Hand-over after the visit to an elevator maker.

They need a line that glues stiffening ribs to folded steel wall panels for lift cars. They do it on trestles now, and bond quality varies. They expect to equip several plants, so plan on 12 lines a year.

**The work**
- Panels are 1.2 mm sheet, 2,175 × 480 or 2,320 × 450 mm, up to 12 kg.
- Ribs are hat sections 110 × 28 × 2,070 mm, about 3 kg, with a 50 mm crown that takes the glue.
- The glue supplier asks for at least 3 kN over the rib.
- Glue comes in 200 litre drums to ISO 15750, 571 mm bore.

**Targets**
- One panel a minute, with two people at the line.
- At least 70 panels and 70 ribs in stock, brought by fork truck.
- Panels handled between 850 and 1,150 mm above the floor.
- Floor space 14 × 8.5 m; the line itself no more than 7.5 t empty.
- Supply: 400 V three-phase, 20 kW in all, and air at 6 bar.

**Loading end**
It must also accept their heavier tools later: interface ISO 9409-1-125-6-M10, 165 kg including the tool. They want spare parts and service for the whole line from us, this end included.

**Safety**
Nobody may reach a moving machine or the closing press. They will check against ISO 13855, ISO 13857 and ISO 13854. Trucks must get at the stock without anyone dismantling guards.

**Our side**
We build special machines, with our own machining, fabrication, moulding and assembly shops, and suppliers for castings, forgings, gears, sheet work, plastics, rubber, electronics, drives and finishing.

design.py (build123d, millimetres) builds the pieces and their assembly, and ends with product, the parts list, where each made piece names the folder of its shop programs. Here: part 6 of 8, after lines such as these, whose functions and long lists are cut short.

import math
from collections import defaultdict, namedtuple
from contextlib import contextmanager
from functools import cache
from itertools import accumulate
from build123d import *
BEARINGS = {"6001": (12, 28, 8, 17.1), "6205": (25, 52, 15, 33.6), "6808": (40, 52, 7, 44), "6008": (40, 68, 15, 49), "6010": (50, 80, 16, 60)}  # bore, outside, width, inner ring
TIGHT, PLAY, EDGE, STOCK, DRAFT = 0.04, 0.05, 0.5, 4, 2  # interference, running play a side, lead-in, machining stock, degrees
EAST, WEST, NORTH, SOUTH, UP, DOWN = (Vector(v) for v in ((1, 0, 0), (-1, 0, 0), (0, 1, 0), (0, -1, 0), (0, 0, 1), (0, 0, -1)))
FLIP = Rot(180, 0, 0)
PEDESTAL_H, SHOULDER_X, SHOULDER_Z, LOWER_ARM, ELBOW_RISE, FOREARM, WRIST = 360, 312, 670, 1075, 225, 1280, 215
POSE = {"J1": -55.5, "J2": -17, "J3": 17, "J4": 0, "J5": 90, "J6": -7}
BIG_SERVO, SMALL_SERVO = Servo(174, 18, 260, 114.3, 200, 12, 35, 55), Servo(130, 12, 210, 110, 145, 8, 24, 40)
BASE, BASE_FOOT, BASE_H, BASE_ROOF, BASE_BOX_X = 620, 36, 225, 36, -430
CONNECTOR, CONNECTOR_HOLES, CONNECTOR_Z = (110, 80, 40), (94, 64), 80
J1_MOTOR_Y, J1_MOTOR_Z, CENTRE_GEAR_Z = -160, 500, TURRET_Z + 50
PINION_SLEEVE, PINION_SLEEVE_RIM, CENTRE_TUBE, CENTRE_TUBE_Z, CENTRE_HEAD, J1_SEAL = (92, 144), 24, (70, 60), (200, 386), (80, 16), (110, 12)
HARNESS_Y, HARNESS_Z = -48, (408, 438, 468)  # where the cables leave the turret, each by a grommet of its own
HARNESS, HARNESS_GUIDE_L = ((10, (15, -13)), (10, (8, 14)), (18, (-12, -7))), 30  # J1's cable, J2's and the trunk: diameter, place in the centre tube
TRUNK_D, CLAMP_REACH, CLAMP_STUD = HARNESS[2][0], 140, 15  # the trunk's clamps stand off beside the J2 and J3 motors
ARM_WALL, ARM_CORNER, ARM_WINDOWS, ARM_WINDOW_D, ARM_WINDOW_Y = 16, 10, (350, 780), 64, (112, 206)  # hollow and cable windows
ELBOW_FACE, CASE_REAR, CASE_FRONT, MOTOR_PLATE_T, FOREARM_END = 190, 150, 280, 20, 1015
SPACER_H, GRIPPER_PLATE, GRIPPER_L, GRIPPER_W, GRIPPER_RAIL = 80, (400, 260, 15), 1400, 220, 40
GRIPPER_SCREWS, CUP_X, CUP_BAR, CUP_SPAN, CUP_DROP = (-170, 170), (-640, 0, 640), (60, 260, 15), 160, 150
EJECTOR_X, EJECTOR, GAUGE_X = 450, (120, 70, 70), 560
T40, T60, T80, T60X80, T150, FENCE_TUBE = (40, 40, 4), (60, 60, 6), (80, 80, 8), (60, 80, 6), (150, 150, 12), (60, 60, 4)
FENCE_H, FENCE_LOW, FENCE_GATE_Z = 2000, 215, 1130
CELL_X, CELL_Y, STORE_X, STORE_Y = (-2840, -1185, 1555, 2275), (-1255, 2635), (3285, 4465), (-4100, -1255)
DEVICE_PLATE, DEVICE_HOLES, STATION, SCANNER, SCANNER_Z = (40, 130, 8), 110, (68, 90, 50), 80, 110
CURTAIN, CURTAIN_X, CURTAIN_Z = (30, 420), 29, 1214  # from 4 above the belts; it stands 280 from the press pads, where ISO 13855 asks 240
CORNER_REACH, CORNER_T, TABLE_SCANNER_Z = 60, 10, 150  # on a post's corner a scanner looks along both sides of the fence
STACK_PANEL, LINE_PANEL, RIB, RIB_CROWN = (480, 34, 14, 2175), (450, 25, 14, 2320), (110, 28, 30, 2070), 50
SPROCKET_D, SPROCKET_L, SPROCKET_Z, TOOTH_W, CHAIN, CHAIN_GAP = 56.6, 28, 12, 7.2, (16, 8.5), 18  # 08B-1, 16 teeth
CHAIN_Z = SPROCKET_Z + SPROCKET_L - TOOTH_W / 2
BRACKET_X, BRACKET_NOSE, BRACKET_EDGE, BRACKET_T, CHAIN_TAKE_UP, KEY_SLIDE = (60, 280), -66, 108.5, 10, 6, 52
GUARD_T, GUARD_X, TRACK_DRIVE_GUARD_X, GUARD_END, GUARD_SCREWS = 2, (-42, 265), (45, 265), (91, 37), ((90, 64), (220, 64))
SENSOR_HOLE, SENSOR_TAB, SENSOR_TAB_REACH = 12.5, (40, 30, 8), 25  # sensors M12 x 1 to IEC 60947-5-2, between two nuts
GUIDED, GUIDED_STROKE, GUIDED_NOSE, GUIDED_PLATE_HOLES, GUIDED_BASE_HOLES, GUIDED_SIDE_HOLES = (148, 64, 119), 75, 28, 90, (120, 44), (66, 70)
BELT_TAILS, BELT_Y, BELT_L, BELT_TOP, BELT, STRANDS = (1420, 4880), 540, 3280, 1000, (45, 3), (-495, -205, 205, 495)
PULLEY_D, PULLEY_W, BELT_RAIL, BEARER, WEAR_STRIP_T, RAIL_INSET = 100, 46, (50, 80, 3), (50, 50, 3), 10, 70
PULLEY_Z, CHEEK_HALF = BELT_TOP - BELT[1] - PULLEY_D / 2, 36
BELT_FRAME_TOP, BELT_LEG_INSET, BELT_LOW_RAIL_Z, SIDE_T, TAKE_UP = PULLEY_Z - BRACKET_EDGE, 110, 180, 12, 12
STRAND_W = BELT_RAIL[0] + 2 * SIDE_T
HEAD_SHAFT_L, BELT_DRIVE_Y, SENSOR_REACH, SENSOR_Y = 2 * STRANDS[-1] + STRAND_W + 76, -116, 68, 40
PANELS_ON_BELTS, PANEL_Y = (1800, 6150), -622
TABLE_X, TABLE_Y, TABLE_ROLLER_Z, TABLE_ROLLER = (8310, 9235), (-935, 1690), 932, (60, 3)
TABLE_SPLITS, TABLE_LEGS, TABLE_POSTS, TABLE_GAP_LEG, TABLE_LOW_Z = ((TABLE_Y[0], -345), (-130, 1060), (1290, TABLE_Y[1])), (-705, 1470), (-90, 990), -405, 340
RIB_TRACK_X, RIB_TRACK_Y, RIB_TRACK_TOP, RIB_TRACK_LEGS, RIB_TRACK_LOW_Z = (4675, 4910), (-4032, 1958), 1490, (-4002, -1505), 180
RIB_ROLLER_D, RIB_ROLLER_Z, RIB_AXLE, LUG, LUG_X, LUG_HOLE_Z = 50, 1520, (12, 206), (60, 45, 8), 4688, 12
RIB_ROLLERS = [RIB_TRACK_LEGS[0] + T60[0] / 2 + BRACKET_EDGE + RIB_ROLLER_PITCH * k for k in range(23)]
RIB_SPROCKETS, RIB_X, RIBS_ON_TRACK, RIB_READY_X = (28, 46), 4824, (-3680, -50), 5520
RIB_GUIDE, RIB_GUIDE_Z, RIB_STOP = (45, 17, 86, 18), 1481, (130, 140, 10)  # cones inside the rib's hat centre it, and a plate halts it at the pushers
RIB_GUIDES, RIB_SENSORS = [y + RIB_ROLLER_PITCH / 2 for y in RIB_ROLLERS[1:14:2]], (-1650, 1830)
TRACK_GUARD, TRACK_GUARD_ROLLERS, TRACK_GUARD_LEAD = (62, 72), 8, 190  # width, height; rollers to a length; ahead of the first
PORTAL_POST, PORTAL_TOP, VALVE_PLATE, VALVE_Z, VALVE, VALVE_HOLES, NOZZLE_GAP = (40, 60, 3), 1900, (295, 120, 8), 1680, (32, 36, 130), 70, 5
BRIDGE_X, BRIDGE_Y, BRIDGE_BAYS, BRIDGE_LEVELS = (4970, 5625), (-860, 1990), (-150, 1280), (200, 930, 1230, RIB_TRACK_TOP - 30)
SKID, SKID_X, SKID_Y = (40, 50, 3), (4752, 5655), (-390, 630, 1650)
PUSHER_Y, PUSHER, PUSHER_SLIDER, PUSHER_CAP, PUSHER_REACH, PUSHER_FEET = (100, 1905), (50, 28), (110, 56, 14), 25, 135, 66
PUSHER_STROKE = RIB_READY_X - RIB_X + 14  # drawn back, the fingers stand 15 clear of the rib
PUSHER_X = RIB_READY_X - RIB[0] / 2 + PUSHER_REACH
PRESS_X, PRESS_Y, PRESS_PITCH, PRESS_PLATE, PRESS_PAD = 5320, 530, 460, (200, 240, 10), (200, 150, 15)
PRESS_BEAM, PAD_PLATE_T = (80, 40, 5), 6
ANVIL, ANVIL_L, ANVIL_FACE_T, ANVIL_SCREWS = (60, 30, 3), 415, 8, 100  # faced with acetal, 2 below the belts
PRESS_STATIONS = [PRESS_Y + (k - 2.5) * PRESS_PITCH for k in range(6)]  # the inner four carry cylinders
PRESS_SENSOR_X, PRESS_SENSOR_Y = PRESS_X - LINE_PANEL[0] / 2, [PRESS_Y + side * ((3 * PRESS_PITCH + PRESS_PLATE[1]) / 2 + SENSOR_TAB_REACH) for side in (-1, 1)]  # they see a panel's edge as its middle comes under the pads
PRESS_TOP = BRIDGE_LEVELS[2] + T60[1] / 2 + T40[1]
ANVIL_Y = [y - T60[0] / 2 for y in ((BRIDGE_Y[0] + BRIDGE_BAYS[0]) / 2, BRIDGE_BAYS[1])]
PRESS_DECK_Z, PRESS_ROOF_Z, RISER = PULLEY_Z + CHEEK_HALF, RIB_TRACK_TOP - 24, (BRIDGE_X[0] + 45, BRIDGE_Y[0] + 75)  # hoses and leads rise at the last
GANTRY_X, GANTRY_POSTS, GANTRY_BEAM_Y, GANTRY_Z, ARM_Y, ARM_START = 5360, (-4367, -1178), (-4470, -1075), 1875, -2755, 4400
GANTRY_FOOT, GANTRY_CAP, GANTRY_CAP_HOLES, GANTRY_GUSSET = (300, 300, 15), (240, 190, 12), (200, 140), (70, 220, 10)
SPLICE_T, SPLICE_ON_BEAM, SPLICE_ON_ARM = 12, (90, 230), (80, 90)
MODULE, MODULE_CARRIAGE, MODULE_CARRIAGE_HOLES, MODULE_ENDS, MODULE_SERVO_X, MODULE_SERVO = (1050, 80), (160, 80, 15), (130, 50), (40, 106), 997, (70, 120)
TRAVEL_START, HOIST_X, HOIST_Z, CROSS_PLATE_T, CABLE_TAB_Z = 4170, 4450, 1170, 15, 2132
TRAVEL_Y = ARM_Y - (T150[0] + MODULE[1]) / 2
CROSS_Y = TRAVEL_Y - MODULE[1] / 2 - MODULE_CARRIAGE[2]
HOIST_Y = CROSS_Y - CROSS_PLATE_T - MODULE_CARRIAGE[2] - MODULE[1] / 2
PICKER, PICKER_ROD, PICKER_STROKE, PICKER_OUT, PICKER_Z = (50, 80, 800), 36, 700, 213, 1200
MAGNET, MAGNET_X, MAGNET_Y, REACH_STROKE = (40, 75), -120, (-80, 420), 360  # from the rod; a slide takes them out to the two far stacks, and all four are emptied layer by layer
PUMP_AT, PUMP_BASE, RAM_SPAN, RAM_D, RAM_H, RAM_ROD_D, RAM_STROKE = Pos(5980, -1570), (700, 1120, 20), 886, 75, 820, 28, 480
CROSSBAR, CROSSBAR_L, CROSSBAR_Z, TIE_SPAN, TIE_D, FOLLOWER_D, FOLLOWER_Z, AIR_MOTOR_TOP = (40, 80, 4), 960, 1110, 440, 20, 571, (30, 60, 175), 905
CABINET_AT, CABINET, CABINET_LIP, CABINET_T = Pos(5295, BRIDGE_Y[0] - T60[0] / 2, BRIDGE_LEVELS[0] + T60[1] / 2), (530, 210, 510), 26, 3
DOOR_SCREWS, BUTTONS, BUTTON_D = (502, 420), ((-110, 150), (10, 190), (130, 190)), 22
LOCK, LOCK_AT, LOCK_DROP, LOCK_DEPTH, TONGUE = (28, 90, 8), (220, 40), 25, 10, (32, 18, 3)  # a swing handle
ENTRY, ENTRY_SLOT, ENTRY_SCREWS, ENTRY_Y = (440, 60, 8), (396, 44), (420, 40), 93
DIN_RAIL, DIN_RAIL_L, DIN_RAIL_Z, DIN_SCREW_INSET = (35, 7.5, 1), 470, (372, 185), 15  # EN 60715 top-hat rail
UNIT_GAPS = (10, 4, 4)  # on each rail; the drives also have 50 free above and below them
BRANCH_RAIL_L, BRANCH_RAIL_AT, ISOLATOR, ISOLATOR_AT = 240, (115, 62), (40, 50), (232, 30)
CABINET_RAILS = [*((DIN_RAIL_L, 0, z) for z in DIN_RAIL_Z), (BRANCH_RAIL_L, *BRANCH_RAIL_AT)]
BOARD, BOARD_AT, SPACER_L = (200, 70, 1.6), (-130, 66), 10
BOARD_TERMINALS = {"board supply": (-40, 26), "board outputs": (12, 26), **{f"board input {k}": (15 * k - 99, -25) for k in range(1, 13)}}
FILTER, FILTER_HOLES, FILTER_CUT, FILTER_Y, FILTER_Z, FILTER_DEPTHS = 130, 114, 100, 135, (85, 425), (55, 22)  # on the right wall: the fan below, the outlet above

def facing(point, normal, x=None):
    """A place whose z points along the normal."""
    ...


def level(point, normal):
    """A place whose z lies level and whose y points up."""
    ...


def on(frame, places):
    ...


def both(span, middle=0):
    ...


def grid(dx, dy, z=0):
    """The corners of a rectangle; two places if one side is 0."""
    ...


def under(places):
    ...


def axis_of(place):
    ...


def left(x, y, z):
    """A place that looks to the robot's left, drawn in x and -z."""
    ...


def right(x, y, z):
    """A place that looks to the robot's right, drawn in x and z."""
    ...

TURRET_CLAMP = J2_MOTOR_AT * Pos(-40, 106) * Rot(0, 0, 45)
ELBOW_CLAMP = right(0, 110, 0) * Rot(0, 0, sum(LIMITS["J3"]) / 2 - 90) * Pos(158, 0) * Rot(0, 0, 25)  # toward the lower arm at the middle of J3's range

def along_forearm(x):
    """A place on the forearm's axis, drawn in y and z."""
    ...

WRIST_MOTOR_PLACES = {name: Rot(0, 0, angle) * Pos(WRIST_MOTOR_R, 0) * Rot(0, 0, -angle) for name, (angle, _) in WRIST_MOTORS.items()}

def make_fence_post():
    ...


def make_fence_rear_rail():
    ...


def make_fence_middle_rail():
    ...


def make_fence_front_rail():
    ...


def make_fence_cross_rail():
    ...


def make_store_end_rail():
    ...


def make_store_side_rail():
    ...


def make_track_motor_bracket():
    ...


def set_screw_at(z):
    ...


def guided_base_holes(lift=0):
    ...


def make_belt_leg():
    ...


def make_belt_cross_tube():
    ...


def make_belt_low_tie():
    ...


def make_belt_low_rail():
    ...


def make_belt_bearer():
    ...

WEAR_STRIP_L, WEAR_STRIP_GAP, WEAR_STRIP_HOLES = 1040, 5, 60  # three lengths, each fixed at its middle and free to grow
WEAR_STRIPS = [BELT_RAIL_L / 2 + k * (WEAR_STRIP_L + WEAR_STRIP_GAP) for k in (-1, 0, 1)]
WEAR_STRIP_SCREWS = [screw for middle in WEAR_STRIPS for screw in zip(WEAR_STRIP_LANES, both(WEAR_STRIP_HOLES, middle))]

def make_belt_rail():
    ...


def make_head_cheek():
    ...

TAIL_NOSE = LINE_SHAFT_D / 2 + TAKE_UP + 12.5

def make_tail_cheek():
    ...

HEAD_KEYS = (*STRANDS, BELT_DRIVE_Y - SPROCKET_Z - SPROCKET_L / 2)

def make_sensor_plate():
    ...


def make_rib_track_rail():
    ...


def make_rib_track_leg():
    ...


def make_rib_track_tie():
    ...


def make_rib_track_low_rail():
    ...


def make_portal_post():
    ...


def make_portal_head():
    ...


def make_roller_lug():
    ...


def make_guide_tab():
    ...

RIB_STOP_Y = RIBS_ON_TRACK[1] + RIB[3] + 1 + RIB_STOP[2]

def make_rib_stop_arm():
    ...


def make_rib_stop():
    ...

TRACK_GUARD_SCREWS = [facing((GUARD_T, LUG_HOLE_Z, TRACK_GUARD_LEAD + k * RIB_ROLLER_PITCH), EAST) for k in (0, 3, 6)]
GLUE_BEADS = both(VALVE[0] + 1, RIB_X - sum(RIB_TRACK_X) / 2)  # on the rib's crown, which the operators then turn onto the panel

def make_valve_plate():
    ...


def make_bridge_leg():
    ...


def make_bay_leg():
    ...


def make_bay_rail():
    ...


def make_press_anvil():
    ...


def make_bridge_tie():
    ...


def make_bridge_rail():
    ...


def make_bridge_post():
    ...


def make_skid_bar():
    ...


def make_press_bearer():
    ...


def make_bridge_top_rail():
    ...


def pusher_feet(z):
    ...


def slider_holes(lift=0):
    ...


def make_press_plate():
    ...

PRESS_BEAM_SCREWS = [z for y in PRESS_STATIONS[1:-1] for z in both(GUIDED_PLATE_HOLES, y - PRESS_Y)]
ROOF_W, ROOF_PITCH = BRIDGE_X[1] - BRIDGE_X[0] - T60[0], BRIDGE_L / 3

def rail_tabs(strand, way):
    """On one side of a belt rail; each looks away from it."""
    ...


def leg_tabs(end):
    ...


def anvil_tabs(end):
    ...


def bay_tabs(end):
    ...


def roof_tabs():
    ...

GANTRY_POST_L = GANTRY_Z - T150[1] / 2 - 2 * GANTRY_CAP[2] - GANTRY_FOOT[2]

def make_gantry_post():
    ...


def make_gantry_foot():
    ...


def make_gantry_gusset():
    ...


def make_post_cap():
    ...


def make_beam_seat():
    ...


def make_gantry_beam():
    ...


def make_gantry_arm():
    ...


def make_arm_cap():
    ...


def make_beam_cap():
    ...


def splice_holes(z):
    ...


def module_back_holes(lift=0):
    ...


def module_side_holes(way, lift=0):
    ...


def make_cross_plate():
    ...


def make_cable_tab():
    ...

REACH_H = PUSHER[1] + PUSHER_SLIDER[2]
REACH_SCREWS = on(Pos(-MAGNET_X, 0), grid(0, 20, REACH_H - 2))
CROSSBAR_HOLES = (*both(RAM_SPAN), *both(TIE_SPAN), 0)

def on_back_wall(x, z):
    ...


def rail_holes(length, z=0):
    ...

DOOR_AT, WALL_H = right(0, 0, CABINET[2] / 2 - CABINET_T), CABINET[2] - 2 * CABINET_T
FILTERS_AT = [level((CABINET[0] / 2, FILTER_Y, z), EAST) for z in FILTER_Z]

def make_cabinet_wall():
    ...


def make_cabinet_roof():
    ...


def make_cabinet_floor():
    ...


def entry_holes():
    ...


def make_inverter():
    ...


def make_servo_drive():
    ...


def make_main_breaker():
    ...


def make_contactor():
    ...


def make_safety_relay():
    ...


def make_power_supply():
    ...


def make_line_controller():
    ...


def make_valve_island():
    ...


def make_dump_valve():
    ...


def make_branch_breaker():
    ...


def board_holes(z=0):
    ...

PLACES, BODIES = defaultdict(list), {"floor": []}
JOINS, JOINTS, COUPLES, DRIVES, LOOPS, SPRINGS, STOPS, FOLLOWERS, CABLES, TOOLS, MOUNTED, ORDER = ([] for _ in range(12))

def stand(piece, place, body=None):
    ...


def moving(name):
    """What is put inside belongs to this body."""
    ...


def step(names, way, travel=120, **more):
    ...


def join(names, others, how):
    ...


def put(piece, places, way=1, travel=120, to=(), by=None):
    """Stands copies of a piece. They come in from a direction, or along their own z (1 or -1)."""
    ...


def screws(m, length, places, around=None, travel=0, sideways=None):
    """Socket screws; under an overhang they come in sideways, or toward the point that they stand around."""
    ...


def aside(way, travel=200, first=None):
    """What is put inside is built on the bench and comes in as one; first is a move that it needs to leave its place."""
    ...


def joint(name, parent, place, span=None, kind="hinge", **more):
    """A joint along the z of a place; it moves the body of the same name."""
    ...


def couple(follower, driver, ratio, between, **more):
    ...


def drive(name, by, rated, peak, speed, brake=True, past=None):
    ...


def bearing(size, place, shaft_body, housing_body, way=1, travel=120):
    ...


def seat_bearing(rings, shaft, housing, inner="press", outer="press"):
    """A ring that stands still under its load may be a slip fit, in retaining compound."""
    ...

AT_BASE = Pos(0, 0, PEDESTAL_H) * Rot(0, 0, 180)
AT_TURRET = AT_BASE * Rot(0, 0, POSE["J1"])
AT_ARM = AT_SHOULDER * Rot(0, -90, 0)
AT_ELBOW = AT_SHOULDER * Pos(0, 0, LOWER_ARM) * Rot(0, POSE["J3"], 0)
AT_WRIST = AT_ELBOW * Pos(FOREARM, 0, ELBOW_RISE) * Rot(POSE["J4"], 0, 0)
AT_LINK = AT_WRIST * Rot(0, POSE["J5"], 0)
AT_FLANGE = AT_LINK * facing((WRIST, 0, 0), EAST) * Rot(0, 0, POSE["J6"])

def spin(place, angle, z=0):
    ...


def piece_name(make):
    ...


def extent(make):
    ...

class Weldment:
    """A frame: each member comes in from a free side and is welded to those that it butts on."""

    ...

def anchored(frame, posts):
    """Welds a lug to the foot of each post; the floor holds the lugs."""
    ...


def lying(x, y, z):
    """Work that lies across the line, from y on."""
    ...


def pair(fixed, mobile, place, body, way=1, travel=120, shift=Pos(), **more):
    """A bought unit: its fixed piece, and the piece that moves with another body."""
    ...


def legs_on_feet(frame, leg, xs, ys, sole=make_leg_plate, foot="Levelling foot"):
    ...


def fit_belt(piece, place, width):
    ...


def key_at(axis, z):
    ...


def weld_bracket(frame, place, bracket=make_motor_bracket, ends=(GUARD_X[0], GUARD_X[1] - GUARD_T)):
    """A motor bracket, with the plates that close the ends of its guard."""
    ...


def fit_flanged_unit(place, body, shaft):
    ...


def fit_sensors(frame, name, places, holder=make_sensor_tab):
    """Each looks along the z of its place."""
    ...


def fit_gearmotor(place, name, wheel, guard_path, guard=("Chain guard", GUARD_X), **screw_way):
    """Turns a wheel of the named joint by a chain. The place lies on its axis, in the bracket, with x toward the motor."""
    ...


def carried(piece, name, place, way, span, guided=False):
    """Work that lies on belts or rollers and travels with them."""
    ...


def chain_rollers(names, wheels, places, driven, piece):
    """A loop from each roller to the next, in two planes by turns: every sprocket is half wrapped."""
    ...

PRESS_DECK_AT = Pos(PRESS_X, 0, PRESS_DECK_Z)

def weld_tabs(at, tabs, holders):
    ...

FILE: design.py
def belt_frame(frame, name):
    legs, outer, half = (BELT_LEG_INSET, BELT_L - BELT_LEG_INSET), STRANDS[-1], T80[0] / 2
    legs_on_feet(frame, make_belt_leg, legs, (-outer, outer))
    frame.along(make_belt_low_rail, legs[0] + half, (-outer, outer), [BELT_LOW_RAIL_Z])
    frame.across(make_belt_low_tie, legs, half - outer, [BELT_LOW_RAIL_Z])
    frame.across(make_belt_cross_tube, legs, half - outer, [BELT_FRAME_TOP - half])
    frame.along(make_belt_bearer, RAIL_INSET, STRANDS, [BELT_FRAME_TOP + BEARER[1] / 2])
    sides = [y for strand in STRANDS for y in both(STRAND_W - SIDE_T, strand)]
    frame.add(make_tail_cheek, [level((0, y + SIDE_T / 2, PULLEY_Z), SOUTH) for y in sides])
    frame.add(make_head_cheek, [level((BELT_L, y - SIDE_T / 2, PULLEY_Z), NORTH) for y in sides])
    rails = frame.along(make_belt_rail, RAIL_INSET, STRANDS, [PULLEY_Z])
    if name == "belts 2":  # they carry the press's decks
        for rail, y in zip(rails, STRANDS):
            weld_tabs(PRESS_DECK_AT, rail_tabs(BELT_Y + y, SOUTH) + rail_tabs(BELT_Y + y, NORTH), [rail] * 4)
    strip_z = PULLEY_Z + (BELT_RAIL[1] + WEAR_STRIP_T) / 2
    put("Wear strip", [frame.frame * facing((RAIL_INSET + x - WEAR_STRIP_L / 2, y, strip_z), EAST) for x in WEAR_STRIPS for y in STRANDS], UP)
    put("Strip screw", [frame.frame * Pos(RAIL_INSET + x, y + lane, strip_z + WEAR_STRIP_T / 2 - 0.2) for lane, x in WEAR_STRIP_SCREWS for y in STRANDS], travel=20)
    eyes = [Pos(legs[0] - SENSOR_REACH, SENSOR_Y, BELT_FRAME_TOP) * Rot(0, 0, 180), Pos(legs[1] + SENSOR_REACH, SENSOR_Y, BELT_FRAME_TOP)]
    fit_sensors(frame, name, eyes, make_sensor_plate)


def build_belts():
    for n, (x, panel) in enumerate(zip(BELT_TAILS, PANELS_ON_BELTS), 1):
        name, at = f"belts {n}", Pos(x, BELT_Y)
        frame, head = Weldment(at), facing((BELT_L, 0, PULLEY_Z), SOUTH, WEST)
        belt_frame(frame, name)
        weld_bracket(frame, spin(head, 0, -BELT_DRIVE_Y))
        head, hub = at * head, SPROCKET_Z - BELT_DRIVE_Y
        fit_flanged_unit(spin(head, 0, -BELT_DRIVE_Y) * FLIP, name, [f"Head shaft-{n}"])
        with moving(name):
            pulleys = put("Head pulley", [spin(head, 0, -y) for y in STRANDS], UP)
            sprocket = put("Sprocket", spin(head, 0, hub), UP)
            with aside(SOUTH, HEAD_SHAFT_L + 20):
                shaft = put("Head shaft", spin(head, 0, -HEAD_SHAFT_L / 2))
                put("Shaft key", [key_at(head, -y) for y in HEAD_KEYS if y < 0], travel=10, to=shaft, by="press")
            for seat in (key_at(head, -y) for y in HEAD_KEYS if y > 0):
                join(step([stand("Shaft key", seat)], None, path=[SOUTH * KEY_SLIDE, axis_of(seat) * 10, UP * 100]), shaft, "glue")  # slid into its hub along a long seat, in retaining compound
            put("Set screw", [head * set_screw_at(z) for z in (*STRANDS, hub + 9)], travel=45)
        for side in (SOUTH, NORTH):
            fit_flanged_unit(at * level((BELT_L, side.Y * (STRANDS[-1] + STRAND_W / 2), PULLEY_Z), side), name, shaft)
        joint(name, "floor", head * FLIP)
        drive(name, fit_gearmotor(spin(head, 0, -BELT_DRIVE_Y), name, sprocket, [WEST * 320], sideways=WEST * 300), 55, 100, 336, brake=False)
        for k, (y, pulley) in enumerate(zip(STRANDS, pulleys), 1):
            tail, idler = at * level((0, y, PULLEY_Z), SOUTH), f"{name} tail {k}"
            with aside(UP), moving(idler):
                wheel = put("Tail pulley", tail)
                bearings = [bearing("6205", spin(side, 0, PULLEY_W / 2 - BEARINGS["6205"][2]), "floor", idler) for side in (tail, tail * FLIP)]
            put("Tail washer", [spin(side, 0, PULLEY_W / 2) for side in (tail, tail * FLIP)], UP)
            axle = put("Tail axle", tail, travel=STRAND_W + 5)
            for rings in bearings:
                seat_bearing(rings, axle, wheel, inner="glue")
            screws(6, 40, [tail * facing((-TAIL_NOSE, 0, z), WEST) for z in both(STRAND_W - SIDE_T)])  # they draw the belt tight
            joint(idler, "floor", tail * FLIP)
            couple(idler, name, None, [*wheel, pulley], belt=fit_belt("Conveyor belt", tail, BELT[0]))
        carried("Wall panel", f"panel {n}", lying(panel, PANEL_Y, BELT_TOP), EAST, (x + 300 - panel, x + BELT_L - 240 - panel))


RIB_ROLLER_NAME = "driven conveyor roller 50 x 132 with a double sprocket head 08B and sealed bearings"
PUSHER_NAME, PICKER_NAME = f"guided rodless air cylinder, bore 16, stroke {PUSHER_STROKE}, with reed switches and load-holding valves", "non-rotating air cylinder, stroke 700, with rod lock and reed switches"
MODULE_NAME = "belt-driven linear actuator 80, stroke 744, with 750 W servo motor, 10:1 gearbox, brake and absolute encoder"
REACH_NAME = f"guided rodless air cylinder, bore 25, stroke {REACH_STROKE}, with reed switches and load-holding valves"
RAM_NAME, PUMP_NAME = f"two-stage telescopic air cylinder, bores 68 and 50, stroke {2 * RAM_STROKE}, with load-holding valves", "air-driven glue pump 23:1 with follower plate for a 200 l drum"


def bridge_frame(frame):
    half, (low, bay, deck, top) = T60[0] / 2, BRIDGE_LEVELS
    anchored(frame, frame.posts(make_bridge_leg, BRIDGE_X, BRIDGE_Y) + frame.posts(make_bay_leg, BRIDGE_X, BRIDGE_BAYS))
    for y in (BRIDGE_Y[0], BRIDGE_BAYS[1]):
        frame.across(make_bay_rail, BRIDGE_X, y + half, (low, bay))
    frame.along(make_bridge_tie, BRIDGE_X[0] + half, BRIDGE_Y, BRIDGE_LEVELS)
    frame.along(make_bridge_tie, BRIDGE_X[0] + half, BRIDGE_BAYS, (low, bay))
    frame.along(make_bridge_tie, BRIDGE_X[0] + half, [(a + b) / 2 for a, b in zip(BRIDGE_Y, BRIDGE_BAYS)], [bay])
    for end, y in enumerate(ANVIL_Y):  # they back the panel's ends under the outer pads
        anvil = frame.across(make_press_anvil, [PRESS_X], y, [bay + half + ANVIL[1] / 2])
        weld_tabs(PRESS_DECK_AT, leg_tabs(end) + anvil_tabs(end), [f"Bridge leg-{end + k}" for k in (1, 3)] + anvil * 2)
        face = lying(PRESS_X, y, bay + half + ANVIL[1])
        put("Anvil face", face, UP)
        put("Strip screw", [face * left(0, ANVIL_FACE_T - 0.2, z) for z in both(ANVIL_SCREWS, ANVIL_L / 2)], travel=20)
    frame.across(make_bridge_rail, BRIDGE_X, BRIDGE_Y[0] + half, [deck])
    frame.along(make_press_bearer, BRIDGE_X[0] - half, [y for station in PRESS_STATIONS for y in both(PRESS_PLATE[1] - T40[0], station)], [PRESS_TOP - T40[1] / 2])
    frame.posts(make_press_plate, [PRESS_X], PRESS_STATIONS, PRESS_TOP)
    frame.posts(make_bridge_post, BRIDGE_X, [PRESS_Y], deck + half)
    frame.across(make_bridge_top_rail, BRIDGE_X, BRIDGE_Y[0] + half, [top])


def rib_track_frame(frame):
    half, top = T60[0] / 2, BRIDGE_LEVELS[-1]
    anchored(frame, frame.posts(make_rib_track_leg, RIB_TRACK_X, RIB_TRACK_LEGS))
    frame.across(make_rib_track_low_rail, RIB_TRACK_X, RIB_TRACK_LEGS[0] + half, [RIB_TRACK_LOW_Z])
    frame.along(make_rib_track_tie, RIB_TRACK_X[0] + half, RIB_TRACK_LEGS, (RIB_TRACK_LOW_Z, 1270))
    frame.add(make_rib_track_rail, [facing((x, RIB_TRACK_Y[1], top), SOUTH) for x in RIB_TRACK_X])
    frame.along(make_rib_track_tie, RIB_TRACK_X[0] + half, (*RIB_TRACK_LEGS, *BRIDGE_BAYS, RIB_TRACK_Y[1] - half), [top - 10])
    frame.along(make_skid_bar, SKID_X[0], SKID_Y, [RIB_TRACK_TOP + SKID[1] / 2])
    middle, y = sum(RIB_TRACK_X) / 2, RIB_TRACK_LEGS[1]
    frame.posts(make_portal_post, both(VALVE_PLATE[0] - PORTAL_POST[0], middle), [y], RIB_TRACK_TOP)
    frame.add(make_portal_head, [facing((middle - VALVE_PLATE[0] / 2, y, PORTAL_TOP - PORTAL_POST[0] / 2), EAST, UP)])
    frame.add(make_valve_plate, [VALVES_AT * Pos(0, 0, -VALVE_PLATE[2])])
    frame.across(make_rib_stop_arm, [RIB_X], RIB_TRACK_Y[1], [top - 10])
    frame.add(make_rib_stop, [level((RIB_X, RIB_STOP_Y, top - 30 + RIB_STOP[1] / 2), SOUTH)])
    frame.posts(make_guide_tab, [RIB_X], RIB_GUIDES, RIB_GUIDE_Z - SENSOR_TAB[2])
    put("Rib guide", [Pos(RIB_X, y, RIB_GUIDE_Z) for y in RIB_GUIDES])
    screws(6, 80, [Pos(RIB_X, y, RIB_GUIDE_Z + RIB_GUIDE[2] - 14) for y in RIB_GUIDES])
    fit_sensors(frame, "rib track", [Pos(RIB_TRACK_X[1] - half - SENSOR_TAB_REACH, y, RIB_TRACK_TOP - 25) * Rot(0, 0, 180) for y in RIB_SENSORS])


VALVES_AT = level((sum(RIB_TRACK_X) / 2, RIB_TRACK_LEGS[1] - PORTAL_POST[1] / 2 - VALVE_PLATE[2], VALVE_Z), SOUTH)
RIB_DRIVE_AT = facing((LUG_X + RIB_SPROCKETS[1] + CHAIN_Z, RIB_ROLLERS[0], RIB_ROLLER_Z), WEST, DOWN)


def fit_press():
    places = [Pos(PRESS_X, y, PRESS_TOP - GUIDED[2]) * Rot(0, 0, 90) * FLIP for y in PRESS_STATIONS[1:-1]]
    for place in places:
        cylinder = pair("Guided cylinder", "Guided cylinder slide", place, "press", travel=100)
        screws(8, 20, on(place, guided_base_holes(PRESS_PLATE[2])))
    underside = PRESS_TOP - GUIDED[2] - GUIDED_NOSE - PRESS_BEAM[1]
    with moving("press"):
        with aside(WEST, 900):
            beam = put("Press beam", lying(PRESS_X, PRESS_Y - RIB[3] / 2, underside + PRESS_BEAM[1] / 2))
            for k in range(-2, 3):
                pad = Pos(PRESS_X, PRESS_Y + k * PRESS_PITCH, underside) * Rot(0, 0, 90) * FLIP
                put("Press pad", spin(pad, 0, PAD_PLATE_T), to=put("Pad plate", pad, to=beam, by="weld"), by="glue")
        screws(8, 20, under([Pos(PRESS_X, PRESS_Y + y, underside + PRESS_BEAM[1] - PRESS_BEAM[2]) for y in PRESS_BEAM_SCREWS]), travel=65)
    joint("press", "floor", places[-1], (0, GUIDED_STROKE), "slide")
    drive("press", cylinder, 3900, 4700, 100)  # all four cylinders, at 5 and 6 bar; their brakes are the load-holding valves


def fit_glazing(piece, at, tabs, *path):
    step([stand(piece, at)], None, path=list(path))
    screws(5, 12, on(at, tabs), travel=90)


def enclose_press():
    roofs = [Pos(sum(BRIDGE_X) / 2, sum(BRIDGE_Y) / 2 + k * ROOF_PITCH, PRESS_ROOF_Z) for k in (-1, 1, 0)]
    for at in roofs:
        weld_tabs(at, roof_tabs(), [f"Bridge top rail-{k}" for k in (1, 1, 2, 2)])
    for piece, near, far in zip(("Side deck", "Middle deck", "Side deck"), STRANDS, STRANDS[1:]):
        fit_glazing(piece, PRESS_DECK_AT * Pos(0, BELT_Y + near), rail_tabs(0, NORTH) + rail_tabs(far - near, SOUTH), UP * 30, WEST * 1100)
    for end, (piece, inward) in enumerate((("Near deck", NORTH), ("Far deck", SOUTH))):
        fit_glazing(piece, PRESS_DECK_AT, bay_tabs(end), UP * 30, inward * 130, WEST * 1100)
    for at, bars in zip(roofs, (SKID_Y[:2], SKID_Y[1:], SKID_Y[:2])):  # each goes in between two skid bars, and slides on under them
        fit_glazing("Press roof", at, roof_tabs(), UP * 14, NORTH * (sum(bars) / 2 - at.position.Y), UP * 120)


def build_bridge():
    frame, rollers = Weldment(), []
    bridge_frame(frame)
    rib_track_frame(frame)
    weld_bracket(frame, RIB_DRIVE_AT, make_track_motor_bracket, [GUARD_X[1] - GUARD_T])
    fit_sensors(frame, "press", [Pos(PRESS_SENSOR_X, y, PRESS_TOP - 8) * Rot(0, 0, turn) * FLIP for y, turn in zip(PRESS_SENSOR_Y, (-90, 90))])
    fit_press()
    enclose_press()
    for k, y in enumerate(RIB_ROLLERS, 1):
        lugs = frame.add(make_roller_lug, [level((x, y, RIB_TRACK_TOP), EAST) for x in (LUG_X, LUG_X + RIB_AXLE[1] - LUG[2])])
        axle, roller = pair("Rib roller axle", "Rib roller", level((LUG_X, y, RIB_ROLLER_Z), EAST), f"rib roller {k}", UP, 60)
        join([axle], lugs, "rests")
        joint(f"rib roller {k}", "floor", level((RIB_X, y, RIB_ROLLER_Z), WEST))
        rollers.append(roller)
    drive("rib roller 1", fit_gearmotor(RIB_DRIVE_AT, "rib roller 1", rollers[:1], [DOWN * 230], ("Track drive guard", TRACK_DRIVE_GUARD_X)), 30, 45, 672, brake=False)  # at 100 Hz: 0.29 m/s
    chain_rollers([f"rib roller {k}" for k in range(1, len(rollers) + 1)], rollers, [level((LUG_X + RIB_SPROCKETS[0], y, RIB_ROLLER_Z), EAST) for y in RIB_ROLLERS], 0, lambda _: "Track chain")
    for y in RIB_ROLLERS[::TRACK_GUARD_ROLLERS]:
        guard = lying(LUG_X, y - TRACK_GUARD_LEAD, RIB_TRACK_TOP)
        put("Track guard", guard, UP, 55)
        screws(5, 10, on(guard, TRACK_GUARD_SCREWS))
    for x in GLUE_BEADS:
        put("Glue valve", VALVES_AT * Pos(x, 0))
        screws(5, 45, on(VALVES_AT * Pos(x, 0), grid(0, VALVE_HOLES, VALVE[1])))
    for name, y in zip(("near pusher", "far pusher"), PUSHER_Y):
        at = Pos(PUSHER_X, y, RIB_TRACK_TOP)
        drive(name, pair("Rodless cylinder", "Rodless slider", at, name), 100, 120, 500)  # under the 150 N of an open mover; a rib takes 15. Its brake is the load-holding valves
        screws(5, 10, on(at, pusher_feet(5)))
        with moving(name):
            put("Pusher finger", at * lying(0, -PUSHER[0] / 2, PUSHER[1] + PUSHER_SLIDER[2]), UP)
            screws(5, 10, on(at, slider_holes(3)))
        joint(name, "floor", at * facing((0, 0, PUSHER[1]), EAST), (-PUSHER_STROKE, 0), "slide")
    for k, y in enumerate(RIBS_ON_TRACK, 1):
        carried("Rib", f"rib {k}", lying(RIB_X, y, RIB_ROLLER_Z + RIB_ROLLER_D / 2), NORTH if k == 1 else UP, (0, 1500 if k == 1 else 200), guided=k == 1)
    carried("Rib", "rib 3", lying(RIB_READY_X, RIBS_ON_TRACK[1], RIB_TRACK_TOP + SKID[1]), UP, (0, 200))


def button_thread(male, start, end):
    return [{"male": male, "d": BUTTON_D, "pitch": 1, "from": [0, 0, start], "to": [0, 0, end]}]


CABINET_ROWS = ([make_inverter] * 5 + [make_servo_drive] * 2, [make_main_breaker, make_safety_relay, make_power_supply, make_line_controller, make_dump_valve, make_valve_island],
                [make_contactor] + [make_branch_breaker] * 3)
SWITCH_AT = CABINET_AT * Pos(*ISOLATOR_AT, CABINET[2] - CABINET_T)
WALL_AT, ENTRY_AT, TERMINALS = spin(CABINET_AT, 0, CABINET_T), CABINET_AT * Pos(0, ENTRY_Y, CABINET_T), {}
FREE_GROMMETS = [(bore, (ENTRY_AT * hole).position) for bore, hole in entry_holes()]
EARTH_STUDS = (CABINET_AT * Pos(-245, 60, CABINET_T), WALL_AT * DOOR_AT * Pos(-215, -180) * FLIP)


def build_cabinet():
    frame = Weldment(CABINET_AT)
    with aside(SOUTH, 300):
        join(frame.posts(make_cabinet_floor, [0], [CABINET[1] / 2]), ["Bridge tie-1"], "weld")
        put("Earth stud", EARTH_STUDS[0], to=["Cabinet floor-1"], by="weld")
        frame.posts(make_cabinet_wall, [0], [0], CABINET_T)
        frame.posts(make_cabinet_roof, [0], [CABINET[1] / 2], CABINET[2] - CABINET_T)
    for piece, place in zip(("Cabinet fan", "Outlet filter"), on(WALL_AT, FILTERS_AT)):
        put(piece, place)
        screws(4, 12, on(place, grid(FILTER_HOLES, FILTER_HOLES, 4)), travel=150)
    put("Cable entry", ENTRY_AT, SOUTH, 200)
    screws(4, 12, on(ENTRY_AT, grid(*ENTRY_SCREWS, ENTRY[2])))
    for (length, middle, z), row, room in zip(CABINET_RAILS, CABINET_ROWS, UNIT_GAPS):
        rail = put("Top hat rail" if length == DIN_RAIL_L else "Branch rail", WALL_AT * on_back_wall(middle, z), travel=260)
        screws(4, 6, on(WALL_AT * on_back_wall(middle, z), rail_holes(length, DIN_RAIL[2])))
        sizes, names = [extent(make).bounding_box().max for make in row], []
        x = middle - sum(size.X for size in sizes) - room * (len(row) - 1) / 2
        for make, size in zip(row, sizes):
            place = WALL_AT * on_back_wall(x + size.X, z)
            names.append(stand(piece_name(make), place))
            TERMINALS[names[-1]] = on(place, grid(0, 2 * size.Y - 16, size.Z - 30))
            x += 2 * size.X + room
        for name, inward in ((names[0], EAST), (names[-1], WEST)):  # the outer two pass the door's lips first
            step([name], None, path=[SOUTH * 12, inward * 20, SOUTH * 260])
        step(names[1:-1], SOUTH, 260)
        join(names, rail, "clamp")
    board = WALL_AT * on_back_wall(*BOARD_AT)
    put("Board spacer", on(board, board_holes()), travel=260)
    put("Sensor board", spin(board, 0, SPACER_L), travel=260)
    TERMINALS.update({name: [board * Pos(x, y, SPACER_L + BOARD[2])] for name, (x, y) in BOARD_TERMINALS.items()})
    screws(3, 6, on(board, board_holes(SPACER_L + BOARD[2])))
    step([stand("Isolator", SWITCH_AT)], None, path=[DOWN * 16, WEST * 30, SOUTH * 100])
    put("Isolator handle", spin(SWITCH_AT, 0, CABINET_T), travel=20)
    door = WALL_AT * DOOR_AT
    with aside(SOUTH, first=WEST * 15):
        put("Earth stud", EARTH_STUDS[1], to=put("Cabinet door", door), by="weld")
        for piece, (x, y) in zip(("Stop button", "Push button", "Push button", "Door lock"), (*BUTTONS, LOCK_AT)):
            put(piece, door * Pos(x, y, CABINET_T))
            put("Button nut", door * Pos(x, y) * FLIP)
        tongue = facing((door * Pos(*LOCK_AT, -LOCK_DEPTH)).position, NORTH, EAST)
        put("Lock tongue", tongue)
        screws(6, 12, [spin(tongue, 0, TONGUE[2])])
    screws(4, 12, on(door, grid(*DOOR_SCREWS, CABINET_T)))


def gantry_frame():
    frame, cap_z, half = Weldment(), GANTRY_FOOT[2] + GANTRY_POST_L, T150[0] / 2
    MOUNTED.extend(frame.posts(make_gantry_foot, [GANTRY_X], GANTRY_POSTS))
    frame.posts(make_gantry_post, [GANTRY_X], GANTRY_POSTS, GANTRY_FOOT[2])
    frame.add(make_gantry_gusset, [Pos(GANTRY_X, y) * Rot(0, 0, turn) * right(half, GANTRY_GUSSET[2] / 2, GANTRY_FOOT[2]) for y in GANTRY_POSTS for turn in range(0, 360, 90)])
    frame.posts(make_post_cap, [GANTRY_X], GANTRY_POSTS, cap_z)
    beam, arm = Weldment(), Weldment()
    with aside(UP):
        beam.across(make_gantry_beam, [GANTRY_X], GANTRY_BEAM_Y[0], [GANTRY_Z])
        beam.posts(make_beam_seat, [GANTRY_X], GANTRY_POSTS, cap_z + GANTRY_CAP[2])
        beam.add(make_beam_cap, [level((GANTRY_X, y, GANTRY_Z), out) for y, out in zip(GANTRY_BEAM_Y, (SOUTH, NORTH))])
    screws(12, 25, [hole for y in GANTRY_POSTS for hole in under(on(Pos(GANTRY_X, y), grid(*GANTRY_CAP_HOLES, cap_z)))])
    with aside(UP):
        arm.along(make_gantry_arm, ARM_START, [ARM_Y], [GANTRY_Z])
        arm.add(make_arm_cap, [level((ARM_START, ARM_Y, GANTRY_Z), WEST)])
    for out in (UP, DOWN):
        splice = facing((GANTRY_X, ARM_Y, GANTRY_Z + out.Z * half), out)
        put("Splice plate", splice)
        screws(10, 25, on(splice, splice_holes(SPLICE_T)))


TRAVEL_AT, HOIST_AT = level((TRAVEL_START, TRAVEL_Y, GANTRY_Z), SOUTH), facing((HOIST_X, HOIST_Y, HOIST_Z), NORTH, UP)


def fit_module(place, carriage_x, servo_way, body, carriage_body):
    """Gives profile and carriage, and how far the carriage can go each way."""
    parts = step([stand("Linear module", place, body), stand("Module carriage", place * Pos(carriage_x, 0), carriage_body),
                  stand("Module servo", place * facing(servo_way * MODULE[1] / 2 + (MODULE_SERVO_X, 0, 0), servo_way), body)], SOUTH)
    return parts[:2], (MODULE_ENDS[0] + MODULE_CARRIAGE[0] / 2 - carriage_x, MODULE[0] - MODULE_ENDS[1] - MODULE_CARRIAGE[0] / 2 - carriage_x)


def build_gantry():
    gantry_frame()
    module, span = fit_module(TRAVEL_AT, HOIST_X - TRAVEL_START, NORTH, "floor", "gantry travel")
    screws(8, 160, on(TRAVEL_AT, module_back_holes(T150[0])))
    joint("gantry travel", "floor", facing((HOIST_X, TRAVEL_Y, GANTRY_Z), EAST), span, "slide")
    drive("gantry travel", module, 800, 2000, 800)
    with moving("gantry travel"):
        cross, frame = level((HOIST_X, CROSS_Y, GANTRY_Z), SOUTH), Weldment()
        with aside(SOUTH):
            frame.add(make_cross_plate, [cross])
            frame.add(make_cable_tab, [Pos(HOIST_X, CROSS_Y - CROSS_PLATE_T + 120, CABLE_TAB_Z)])
        screws(8, 25, on(cross, grid(*MODULE_CARRIAGE_HOLES, CROSS_PLATE_T)))
        module, span = fit_module(HOIST_AT, GANTRY_Z - HOIST_Z, SOUTH, "gantry lift", "gantry travel")
        screws(8, 25, on(cross * FLIP, grid(*MODULE_CARRIAGE_HOLES[::-1])))
    joint("gantry lift", "gantry travel", Pos(HOIST_X, HOIST_Y, GANTRY_Z), (-span[1], -span[0]), "slide")
    drive("gantry lift", module[::-1], 800, 2000, 500)
    at = Pos(HOIST_X - (MODULE[1] + PICKER[0]) / 2, HOIST_Y, PICKER_Z)
    with moving("gantry lift"):
        put("Cable tray", HOIST_AT * left(0, MODULE[1] / 2, 0))
        screws(6, 12, on(HOIST_AT, module_side_holes(NORTH, 4)))
        drive("picker", pair("Picker cylinder", "Picker rod", at, "picker", WEST, shift=Pos(0, 0, -20 - PICKER_OUT)), 230, 280, 400)
        screws(6, 60, on(HOIST_AT, module_side_holes(SOUTH, PICKER[0])))
    joint("picker", "gantry lift", at, (PICKER_OUT - PICKER_STROKE, PICKER_OUT), "slide")
    slide = at * Pos(MAGNET_X, 0, -20 - PICKER_OUT) * FLIP
    with moving("picker"):
        drive("picker reach", pair("Reach cylinder", "Reach slider", slide, "picker reach", travel=20), 245, 290, 500)  # its brake is the load-holding valves
        screws(6, 60, on(slide, REACH_SCREWS))
    joint("picker reach", "picker", slide * facing((0, 0, PUSHER[1]), EAST), (-REACH_STROKE, 0), "slide")
    with moving("picker reach"):
        at = spin(slide, 0, REACH_H + 10) * FLIP
        bar = put("Picker bar", at, -1, 20)
        screws(5, 20, on(slide, slider_holes(10)))
        put("Rib magnet", [at * Pos(0, y) for y in MAGNET_Y], -1, 15)
    TOOLS.append({"on": bar[0], "at": (at * Pos(0, sum(MAGNET_Y) / 2, -MAGNET[1])).position, "payload_kg": 5})


def build_pump():
    MOUNTED.extend(put("Pump base", PUMP_AT))
    for place in on(PUMP_AT, grid(0, RAM_SPAN)):
        barrel, stage, rod = step([stand("Ram barrel", place), stand("Ram sleeve", place, "ram sleeves"), stand("Ram rod", place, "pump ram")], UP)
    with moving("pump ram"):
        step([stand("Follower plate", PUMP_AT), stand("Glue pump", PUMP_AT)], UP)
        put("Follower rod", on(PUMP_AT, grid(0, TIE_SPAN, FOLLOWER_Z[1])))
        put("Pump hanger", spin(PUMP_AT, 0, AIR_MOTOR_TOP))
        put("Pump crossbar", PUMP_AT * lying(0, -CROSSBAR_L / 2, CROSSBAR_Z + CROSSBAR[1] / 2), UP)
        screws(12, 25, [PUMP_AT * Pos(0, y, CROSSBAR_Z + CROSSBAR[1]) for y in CROSSBAR_HOLES])
    joint("ram sleeves", "floor", spin(place, 0, RAM_H), (0, RAM_STROKE), "slide")
    joint("pump ram", "ram sleeves", spin(place, 0, RAM_H), (0, RAM_STROKE), "slide")
    drive("ram sleeves", [barrel, stage], 3600, 4350, 50)  # both rams, at 5 and 6 bar; their brakes are the load-holding valves
    drive("pump ram", [stage, rod], 1950, 2350, 50)


def build_fences():
    half, top = T60[0] / 2, FENCE_H - T60[1] / 2
    cell, store = Weldment(), Weldment()
    anchored(cell, cell.posts(make_fence_post, CELL_X, CELL_Y))
    anchored(store, store.posts(make_fence_post, STORE_X, STORE_Y))
    for x, rail in zip(CELL_X, (make_fence_rear_rail, make_fence_middle_rail, make_fence_front_rail)):
        cell.along(rail, x + half, CELL_Y[:1] if rail is make_fence_middle_rail else CELL_Y, [FENCE_LOW])  # the second pallet's bay is open
        cell.along(rail, x + half, CELL_Y, [top])
    cell.across(make_fence_cross_rail, CELL_X[-1:], CELL_Y[0] + half, (FENCE_GATE_Z, top))
    cell.across(make_fence_cross_rail, CELL_X[:1], CELL_Y[0] + half, [top])
    store.along(make_store_end_rail, STORE_X[0] + half, STORE_Y, (FENCE_LOW, top))
    store.across(make_store_side_rail, STORE_X[:1], STORE_Y[0] + half, [top])


GUARDS = []


def fit_device(piece, post, out, z, *route):
    """Screws a safety device to a post's face or corner; its cable follows the route over the floor."""
    name, number = post.rsplit("-", 1)
    centre, half = PLACES[name][int(number) - 1].position, (T80 if name == "Table leg" else T60)[0] / 2
    if out.X and out.Y:
        out, half = out.normalized(), CORNER_REACH
        post, = put("Corner bracket", spin(facing((centre.X, centre.Y, z), UP, out), -45, -CORNER_T / 2), out, 60, [post], "weld")
    face = level(Vector(centre.X, centre.Y, z) + out * half, out)
    place = spin(face, 0, DEVICE_PLATE[2])
    put("Device plate", face, travel=40, to=[post], by="weld")
    step([stand(piece, place)], None, path=[out * 15, DOWN * 6, out * 500])
    screws(5, 10, on(place, grid(0, DEVICE_HOLES, 4)))
    socket = Pos(CURTAIN_X + 10, -CURTAIN[1] / 2, 15) if piece == "Light curtain" else Pos(0, -STATION[1] / 2, 25)
    GUARDS.append(((place * socket).position, route))

def build_safety():
    lane, west, east, cell, store, table = -960, 4860, 5740, 2400, 3180, 8180  # cable lanes on the floor
    for k, (x, side, end) in enumerate(((west, WEST, SOUTH), (west, WEST, NORTH), (east, EAST, SOUTH), (east, EAST, NORTH)), 1):
        leg, y = f"Bridge leg-{k}", BRIDGE_Y[end == NORTH]
        route = [(5200, lane), (x, lane), (x, y + end.Y * 50)]
        fit_device("Light curtain", leg, side, CURTAIN_Z, *route)
        fit_device("Light curtain", leg, end, CURTAIN_Z, *route)
        if side == EAST:
            fit_device("Stop station", leg, side, 880, *route)
    to_cell, to_store = ((5200, lane), (cell, lane)), ((5200, lane), (store, lane), (store, STORE_Y[0] - 80))
    fit_device("Stop station", "Fence post-7", EAST, 1300, *to_cell, (cell, CELL_Y[0]))
    fit_device("Stop station", "Fence post-8", EAST, 1300, *to_cell, (cell, CELL_Y[1]))
    fit_device("Stop station", "Fence post-9", SOUTH, 1300, *to_store)
    fit_device("Stop station", "Table leg-6", SOUTH, 720, (5200, lane), (TABLE_X[1], lane))
    for leg, y, side in zip(("Table leg-1", "Table leg-2"), TABLE_LEGS, (SOUTH, NORTH)):
        fit_device("Stop station", leg, WEST, 720, (5200, lane), (table, lane), (table, y))
        fit_device("Area scanner", leg, side, TABLE_SCANNER_Z, (5200, lane), (table, lane), (table, y + side.Y * 100))
    fit_device("Area scanner", "Fence post-1", SOUTH + WEST, SCANNER_Z, *to_cell, (cell, CELL_Y[0] - 80), (CELL_X[0], CELL_Y[0] - 80))
    fit_device("Area scanner", "Fence post-2", NORTH + WEST, SCANNER_Z, *to_cell, (cell, CELL_Y[1] + 80), (CELL_X[0], CELL_Y[1] + 80))
    fit_device("Area scanner", "Fence post-8", NORTH + EAST, SCANNER_Z, *to_cell, (cell, CELL_Y[1] + 80))
    fit_device("Area scanner", "Fence post-9", SOUTH + WEST, SCANNER_Z, *to_store)
    fit_device("Area scanner", "Rib track leg-3", EAST, SCANNER_Z, (5100, lane), (5100, RIB_TRACK_LEGS[0]))


# Cables and hoses

AIR_HOSE = "#3878c8 plastic"


def lead(body, frame, *corners):
    """A stretch that is clipped to one body."""
    return body, [(frame * Pos(corner)).position for corner in corners]


def loose_turns(body, frame, radius, turns):
    """A spiral that lies free round a roll axis: it closes or opens by one turn at the ends of the range."""
    return [lead(body, spin(frame, angle, angle / 36), (radius, 0, 0), (radius, 1, 0)) for angle in range(0, 360 * turns, 60)]


def slack(body, frame, *points):
    """The shape of a stretch that lies or hangs free between two clamps: these points are no clips."""
    return [lead(body, frame, point) for point in points]


def spiral_cable(bodies, frame, radius, length, turns):
    """A coiled lead that stretches between two bodies; it leaves a quarter turn on from where it came in."""
    steps = 4 * turns + 1
    rise = length / steps / (radius * math.pi / 2)
    return [lead(bodies[2 * k > steps], spin(frame, 90 * k, length * k / steps), (radius, 0, 0), (radius, 1, rise)) for k in range(steps + 1)]


def cable(d, *leads, finish="black rubber"):
    """Rounds the corners of each lead; between two leads the cable hangs free."""
    through = []
    for k, (body, points) in enumerate(leads):
        if len(points) == 1:
            before, after = points[0] - leads[k - 1][1][-1], leads[k + 1][1][0] - points[0]
            through.append([body, points[0], (before.normalized() + after.normalized()).normalized()])
            continue
        legs = [b - a for a, b in zip(points, points[1:])]
        wanted = [0, *(4 * d * math.tan(math.radians(min(a.get_angle(b), 120) / 2)) + 1 for a, b in zip(legs, legs[1:])), 0]
        shares = [min(1, 0.98 * leg.length / max(a + b, 1)) for leg, a, b in zip(legs, wanted, wanted[1:])]
        through.append([body, points[0], legs[0].normalized()])
        for n, (before, after) in enumerate(zip(legs, legs[1:]), 1):
            reach = wanted[n] * min(shares[n - 1:n + 1])
            through += [[body, points[n] + leg.normalized() * side * reach, leg.normalized()] for leg, side in ((before, -1), (after, 1))]
        through.append([body, points[-1], legs[-1].normalized()])
    CABLES.append({"d": d, "finish": finish, "through": through})


def through_base(k):
    """From the connector to the turret's grommet. In the base the cables lie on one another in a flat spiral of two turns, 1800 long,
    which J1 opens or closes by half a turn: they only bend, and from the guide up they turn with the turret."""
    (_, (x, y)), top, (lane, lift, lying_z, turn_x) = HARNESS[k], HARNESS_Z[k], ((-15, 6, 38, 45), (-15, -6, 27, 22), (15, 0, 11, 50))[k]
    plug = CONNECTOR_Z - STOCK + lift
    flat = [lead("floor" if angle < 360 else "J1", spin(AT_BASE, 225 + angle), (195 - angle / 7, 0, lying_z)) for angle in range(0, 721, 45)]
    rise = [lead("J1", AT_TURRET * Pos(x * share, y * share) * Rot(0, 0, 225 + angle - POSE["J1"]), (r, 0, z + lying_z * (1 - share)))
            for angle, r, z, share in ((70, 100, 20, 0), (130, 91, -1, 0), (175, 77, 37, 0.6), (235, 15, 136, 0.7))]
    return (lead("floor", AT_BASE, (BASE_BOX_X - 33, lane, plug), (BASE_BOX_X + 60, lane, plug)), *slack("floor", AT_BASE, (-240, -42, lying_z + 25)), *flat, *rise,
            lead("J1", AT_TURRET, (x, y, CENTRE_TUBE_Z[0] - 5), (x, y, top), (turn_x, HARNESS_Y, top), (105, HARNESS_Y, top)))


def wire_robot():
    wall, (low, middle, high), (lower, upper) = BIG_SERVO.side / 2 - 3, HARNESS_Z, ARM_WINDOWS
    cable(10, *through_base(0), lead("J1", AT_TURRET, (110, HARNESS_Y, low), (160, HARNESS_Y, low), (160, J1_MOTOR_Y, 440), (160, J1_MOTOR_Y, 660), (wall, J1_MOTOR_Y, 660)))
    cable(10, *through_base(1), lead("J1", AT_TURRET, (110, HARNESS_Y, middle), (180, HARNESS_Y, middle), (SHOULDER_X, -220, 480), (SHOULDER_X, -220, SHOULDER_Z - wall)))
    behind = (-112, -30, 0)
    cable(TRUNK_D, *through_base(2), lead("J1", AT_TURRET, (110, HARNESS_Y, high), (185, HARNESS_Y, high), (195, -200, 530), (195, -200, 660)),
          lead("J1", AT_TURRET * TURRET_CLAMP, (-50, 0, CLAMP_REACH), (14, 0, CLAMP_REACH)),
          *slack("J2", AT_ARM, (200, -200, -90), (320, -185, -100), (400, -120, -50), (385, -20, -5)),  # one free loop of 585 from clamp to grommet, which are at most 470 apart
          lead("J2", AT_ARM, (lower, 85, 0), (lower, 220, 0), (upper, 300, 0), (upper, 185, 0)),
          *slack("J2", AT_ARM, (762, 105, 10), (715, 35, 55), (700, -20, 150)), *slack("J3", AT_ELBOW, (-160, -40, -350), (-185, -32, -225)),  # across J3: 700 for 490
          lead("J3", AT_ELBOW * ELBOW_CLAMP, (14, 0, CLAMP_REACH), (-14, 0, CLAMP_REACH)), lead("J3", AT_ELBOW, Vector(behind) + DOWN * 10, behind))
    cable(10, lead("J3", AT_ELBOW, behind, (-160, -120, 0), (-wall, -120, 0)))
    for place in WRIST_MOTOR_PLACES.values():
        y, z = place.position.X, ELBOW_RISE + place.position.Y
        cable(8, lead("J3", AT_ELBOW, behind, (-180, y, z), (CASE_REAR - MOTOR_PLATE_T - SMALL_SERVO.length - 40, y, z)))
    top = ELBOW_RISE + 89
    cable(8, lead("J3", AT_ELBOW, behind, (-160, 0, 385), (320, 0, 385), (390, 0, top), (780, 0, top)), *loose_turns("J3", spin(AT_ELBOW * along_forearm(840), 120), 112, 3),
          lead("J4", AT_WRIST, (-300, 0, 125), (-170, 0, 125), (-140, 112, 0), (-110, 112, 0)),
          *slack("J4", AT_WRIST, (5, 145, 5)), lead("J5", AT_LINK, (110, 112, 0), (WRIST, 112, 0)),  # across J5: a free loop of 250 between clips that are at most 220 apart
          *loose_turns("J5", spin(AT_LINK * facing((WRIST + 34, 0, 0), EAST), 60), 66, 3), lead("J6", AT_FLANGE, (0, 110, 70), (330, 110, 70), (330, 0, 70), (EJECTOR_X - EJECTOR[0] / 2, 0, 105)))
    rails = SPACER_H + GRIPPER_PLATE[2]
    cable(4, lead("J6", AT_FLANGE, (EJECTOR_X + EJECTOR[0] / 2, 0, rails - 10), (GAUGE_X, 0, rails - 10), (GAUGE_X, GRIPPER_W / 2 - 15, rails - 10)))
    for x, lane in zip(CUP_X, (12, 24, 24)):  # vacuum, between the gripper's rails
        port = EJECTOR_X + math.copysign(EJECTOR[0] / 2, x - EJECTOR_X)
        for side in (1, -1):
            y = side * CUP_SPAN / 2
            cable(6, lead("J6", AT_FLANGE, (port, side * lane, rails + 5), (x, side * lane, rails + 5), (x, y, rails + 5), (x, y, rails + GRIPPER_RAIL)))


def from_cabinet(d, unit, *route, then=(), **look):
    """A cable from a unit's lower terminals through the nearest free grommet of its size to the floor, and on along the frames."""
    start, front = TERMINALS[unit][0].position, CABINET_AT.position.Y + 30
    bore, entry = min((hole for hole in FREE_GROMMETS if hole[0] >= d), key=lambda hole: (hole[0], abs(hole[1].X - start.X)))
    FREE_GROMMETS.remove((bore, entry))
    bend = entry + UP * 60
    cable(d, lead("floor", Pos(), start, (start.X, front, start.Z), *([(entry.X, front, bend.Z)] if start.Z > bend.Z else []), bend, (entry.X, entry.Y, 8), *route), *then, **look)


def wire_cabinet():
    def wire(d, a, b, finish="black rubber"):
        front = min(a.Y, b.Y, CABINET_AT.position.Y + 60) - 12
        cable(d, lead("floor", Pos(), a, (a.X, front, a.Z), (b.X, front, b.Z), b), finish=finish)
    upper = {name: places[-1].position for name, places in TERMINALS.items()}
    drives = [name for name in upper if name.startswith(("Inverter", "Servo"))]
    lower = {name: places[0].position for name, places in TERMINALS.items()}
    for a, b in (("Main breaker-1", "Contactor-1"), ("Main breaker-1", "Branch breaker-3"), ("Contactor-1", "Branch breaker-1"), ("Contactor-1", "Branch breaker-2")):
        wire(11, lower[a], upper[b])
    for k, branch in enumerate((drives[:5], drives[5:], ["Power supply-1"]), 1):
        for a, b in zip([lower[f"Branch breaker-{k}"], *map(upper.get, branch)], map(upper.get, branch)):
            wire(8, a, b)
    for a, b in zip(drives, drives[1:]):  # fieldbus
        wire(4, upper[a] + EAST * 10, upper[b] + WEST * 10)
    for a, others in (("Power supply-1", ("Safety relay-1", "Line controller-1", "board supply")), ("Safety relay-1", ("Contactor-1", *drives, "Valve island-1", "Dump valve-1", "Line controller-1")),
                      ("Line controller-1", ("Valve island-1", "board outputs", "Servo drive-2"))):
        for b in others:
            wire(4, upper[a], upper[b])
    for (x, y), unit in zip(BUTTONS, ("Safety relay-1", "Line controller-1", "Line controller-1")):
        back = (WALL_AT * DOOR_AT * Pos(x, y - 10, -30)).position
        cable(4, lead("floor", Pos(), back, back + DOWN * 60, (upper[unit].X, back.Y, upper[unit].Z), upper[unit]))
    earth, supply, fan, front = lower["Main breaker-1"], lower["Power supply-1"], (WALL_AT * FILTERS_AT[0] * Pos(-15, 0)).position, CABINET_AT.position.Y + 60
    cable(3, lead("floor", Pos(), supply, (supply.X, front, supply.Z), (fan.X - 20, front, fan.Z), fan + WEST * 20, fan))
    for stud in EARTH_STUDS:
        cable(5, lead("floor", Pos(), earth, (earth.X, front, earth.Z), spin(stud, 0, 55).position, spin(stud, 0, 16).position), finish="#a0c020 plastic")
    feed, tail, (_, entry) = *(spot.position for spot in on(SWITCH_AT, grid(0, 20, -ISOLATOR[1]))), FREE_GROMMETS.pop(0)
    cable(12, lead("floor", Pos(), feed, (feed.X, feed.Y, 380), (entry.X, feed.Y, 380), entry + UP * 100, (entry.X, entry.Y, 8), (entry.X, -560, 8)))  # mains
    breaker = upper["Main breaker-1"]
    cable(11, lead("floor", Pos(), tail, (tail.X, tail.Y, breaker.Z), (breaker.X, tail.Y, breaker.Z), breaker))
    for socket, route in GUARDS:
        from_cabinet(5, "Safety relay-1", *[(x, y, 12) for x, y in route], (socket.X, socket.Y, 12), socket)
    from_cabinet(6, "Safety relay-1", (5141, -560, 8))  # stop circuit of the robot's controller
    from_cabinet(8, "Dump valve-1", (5393, -560, 8), finish=AIR_HOSE)  # works air
    wire(8, upper["Dump valve-1"], upper["Valve island-1"], AIR_HOSE)
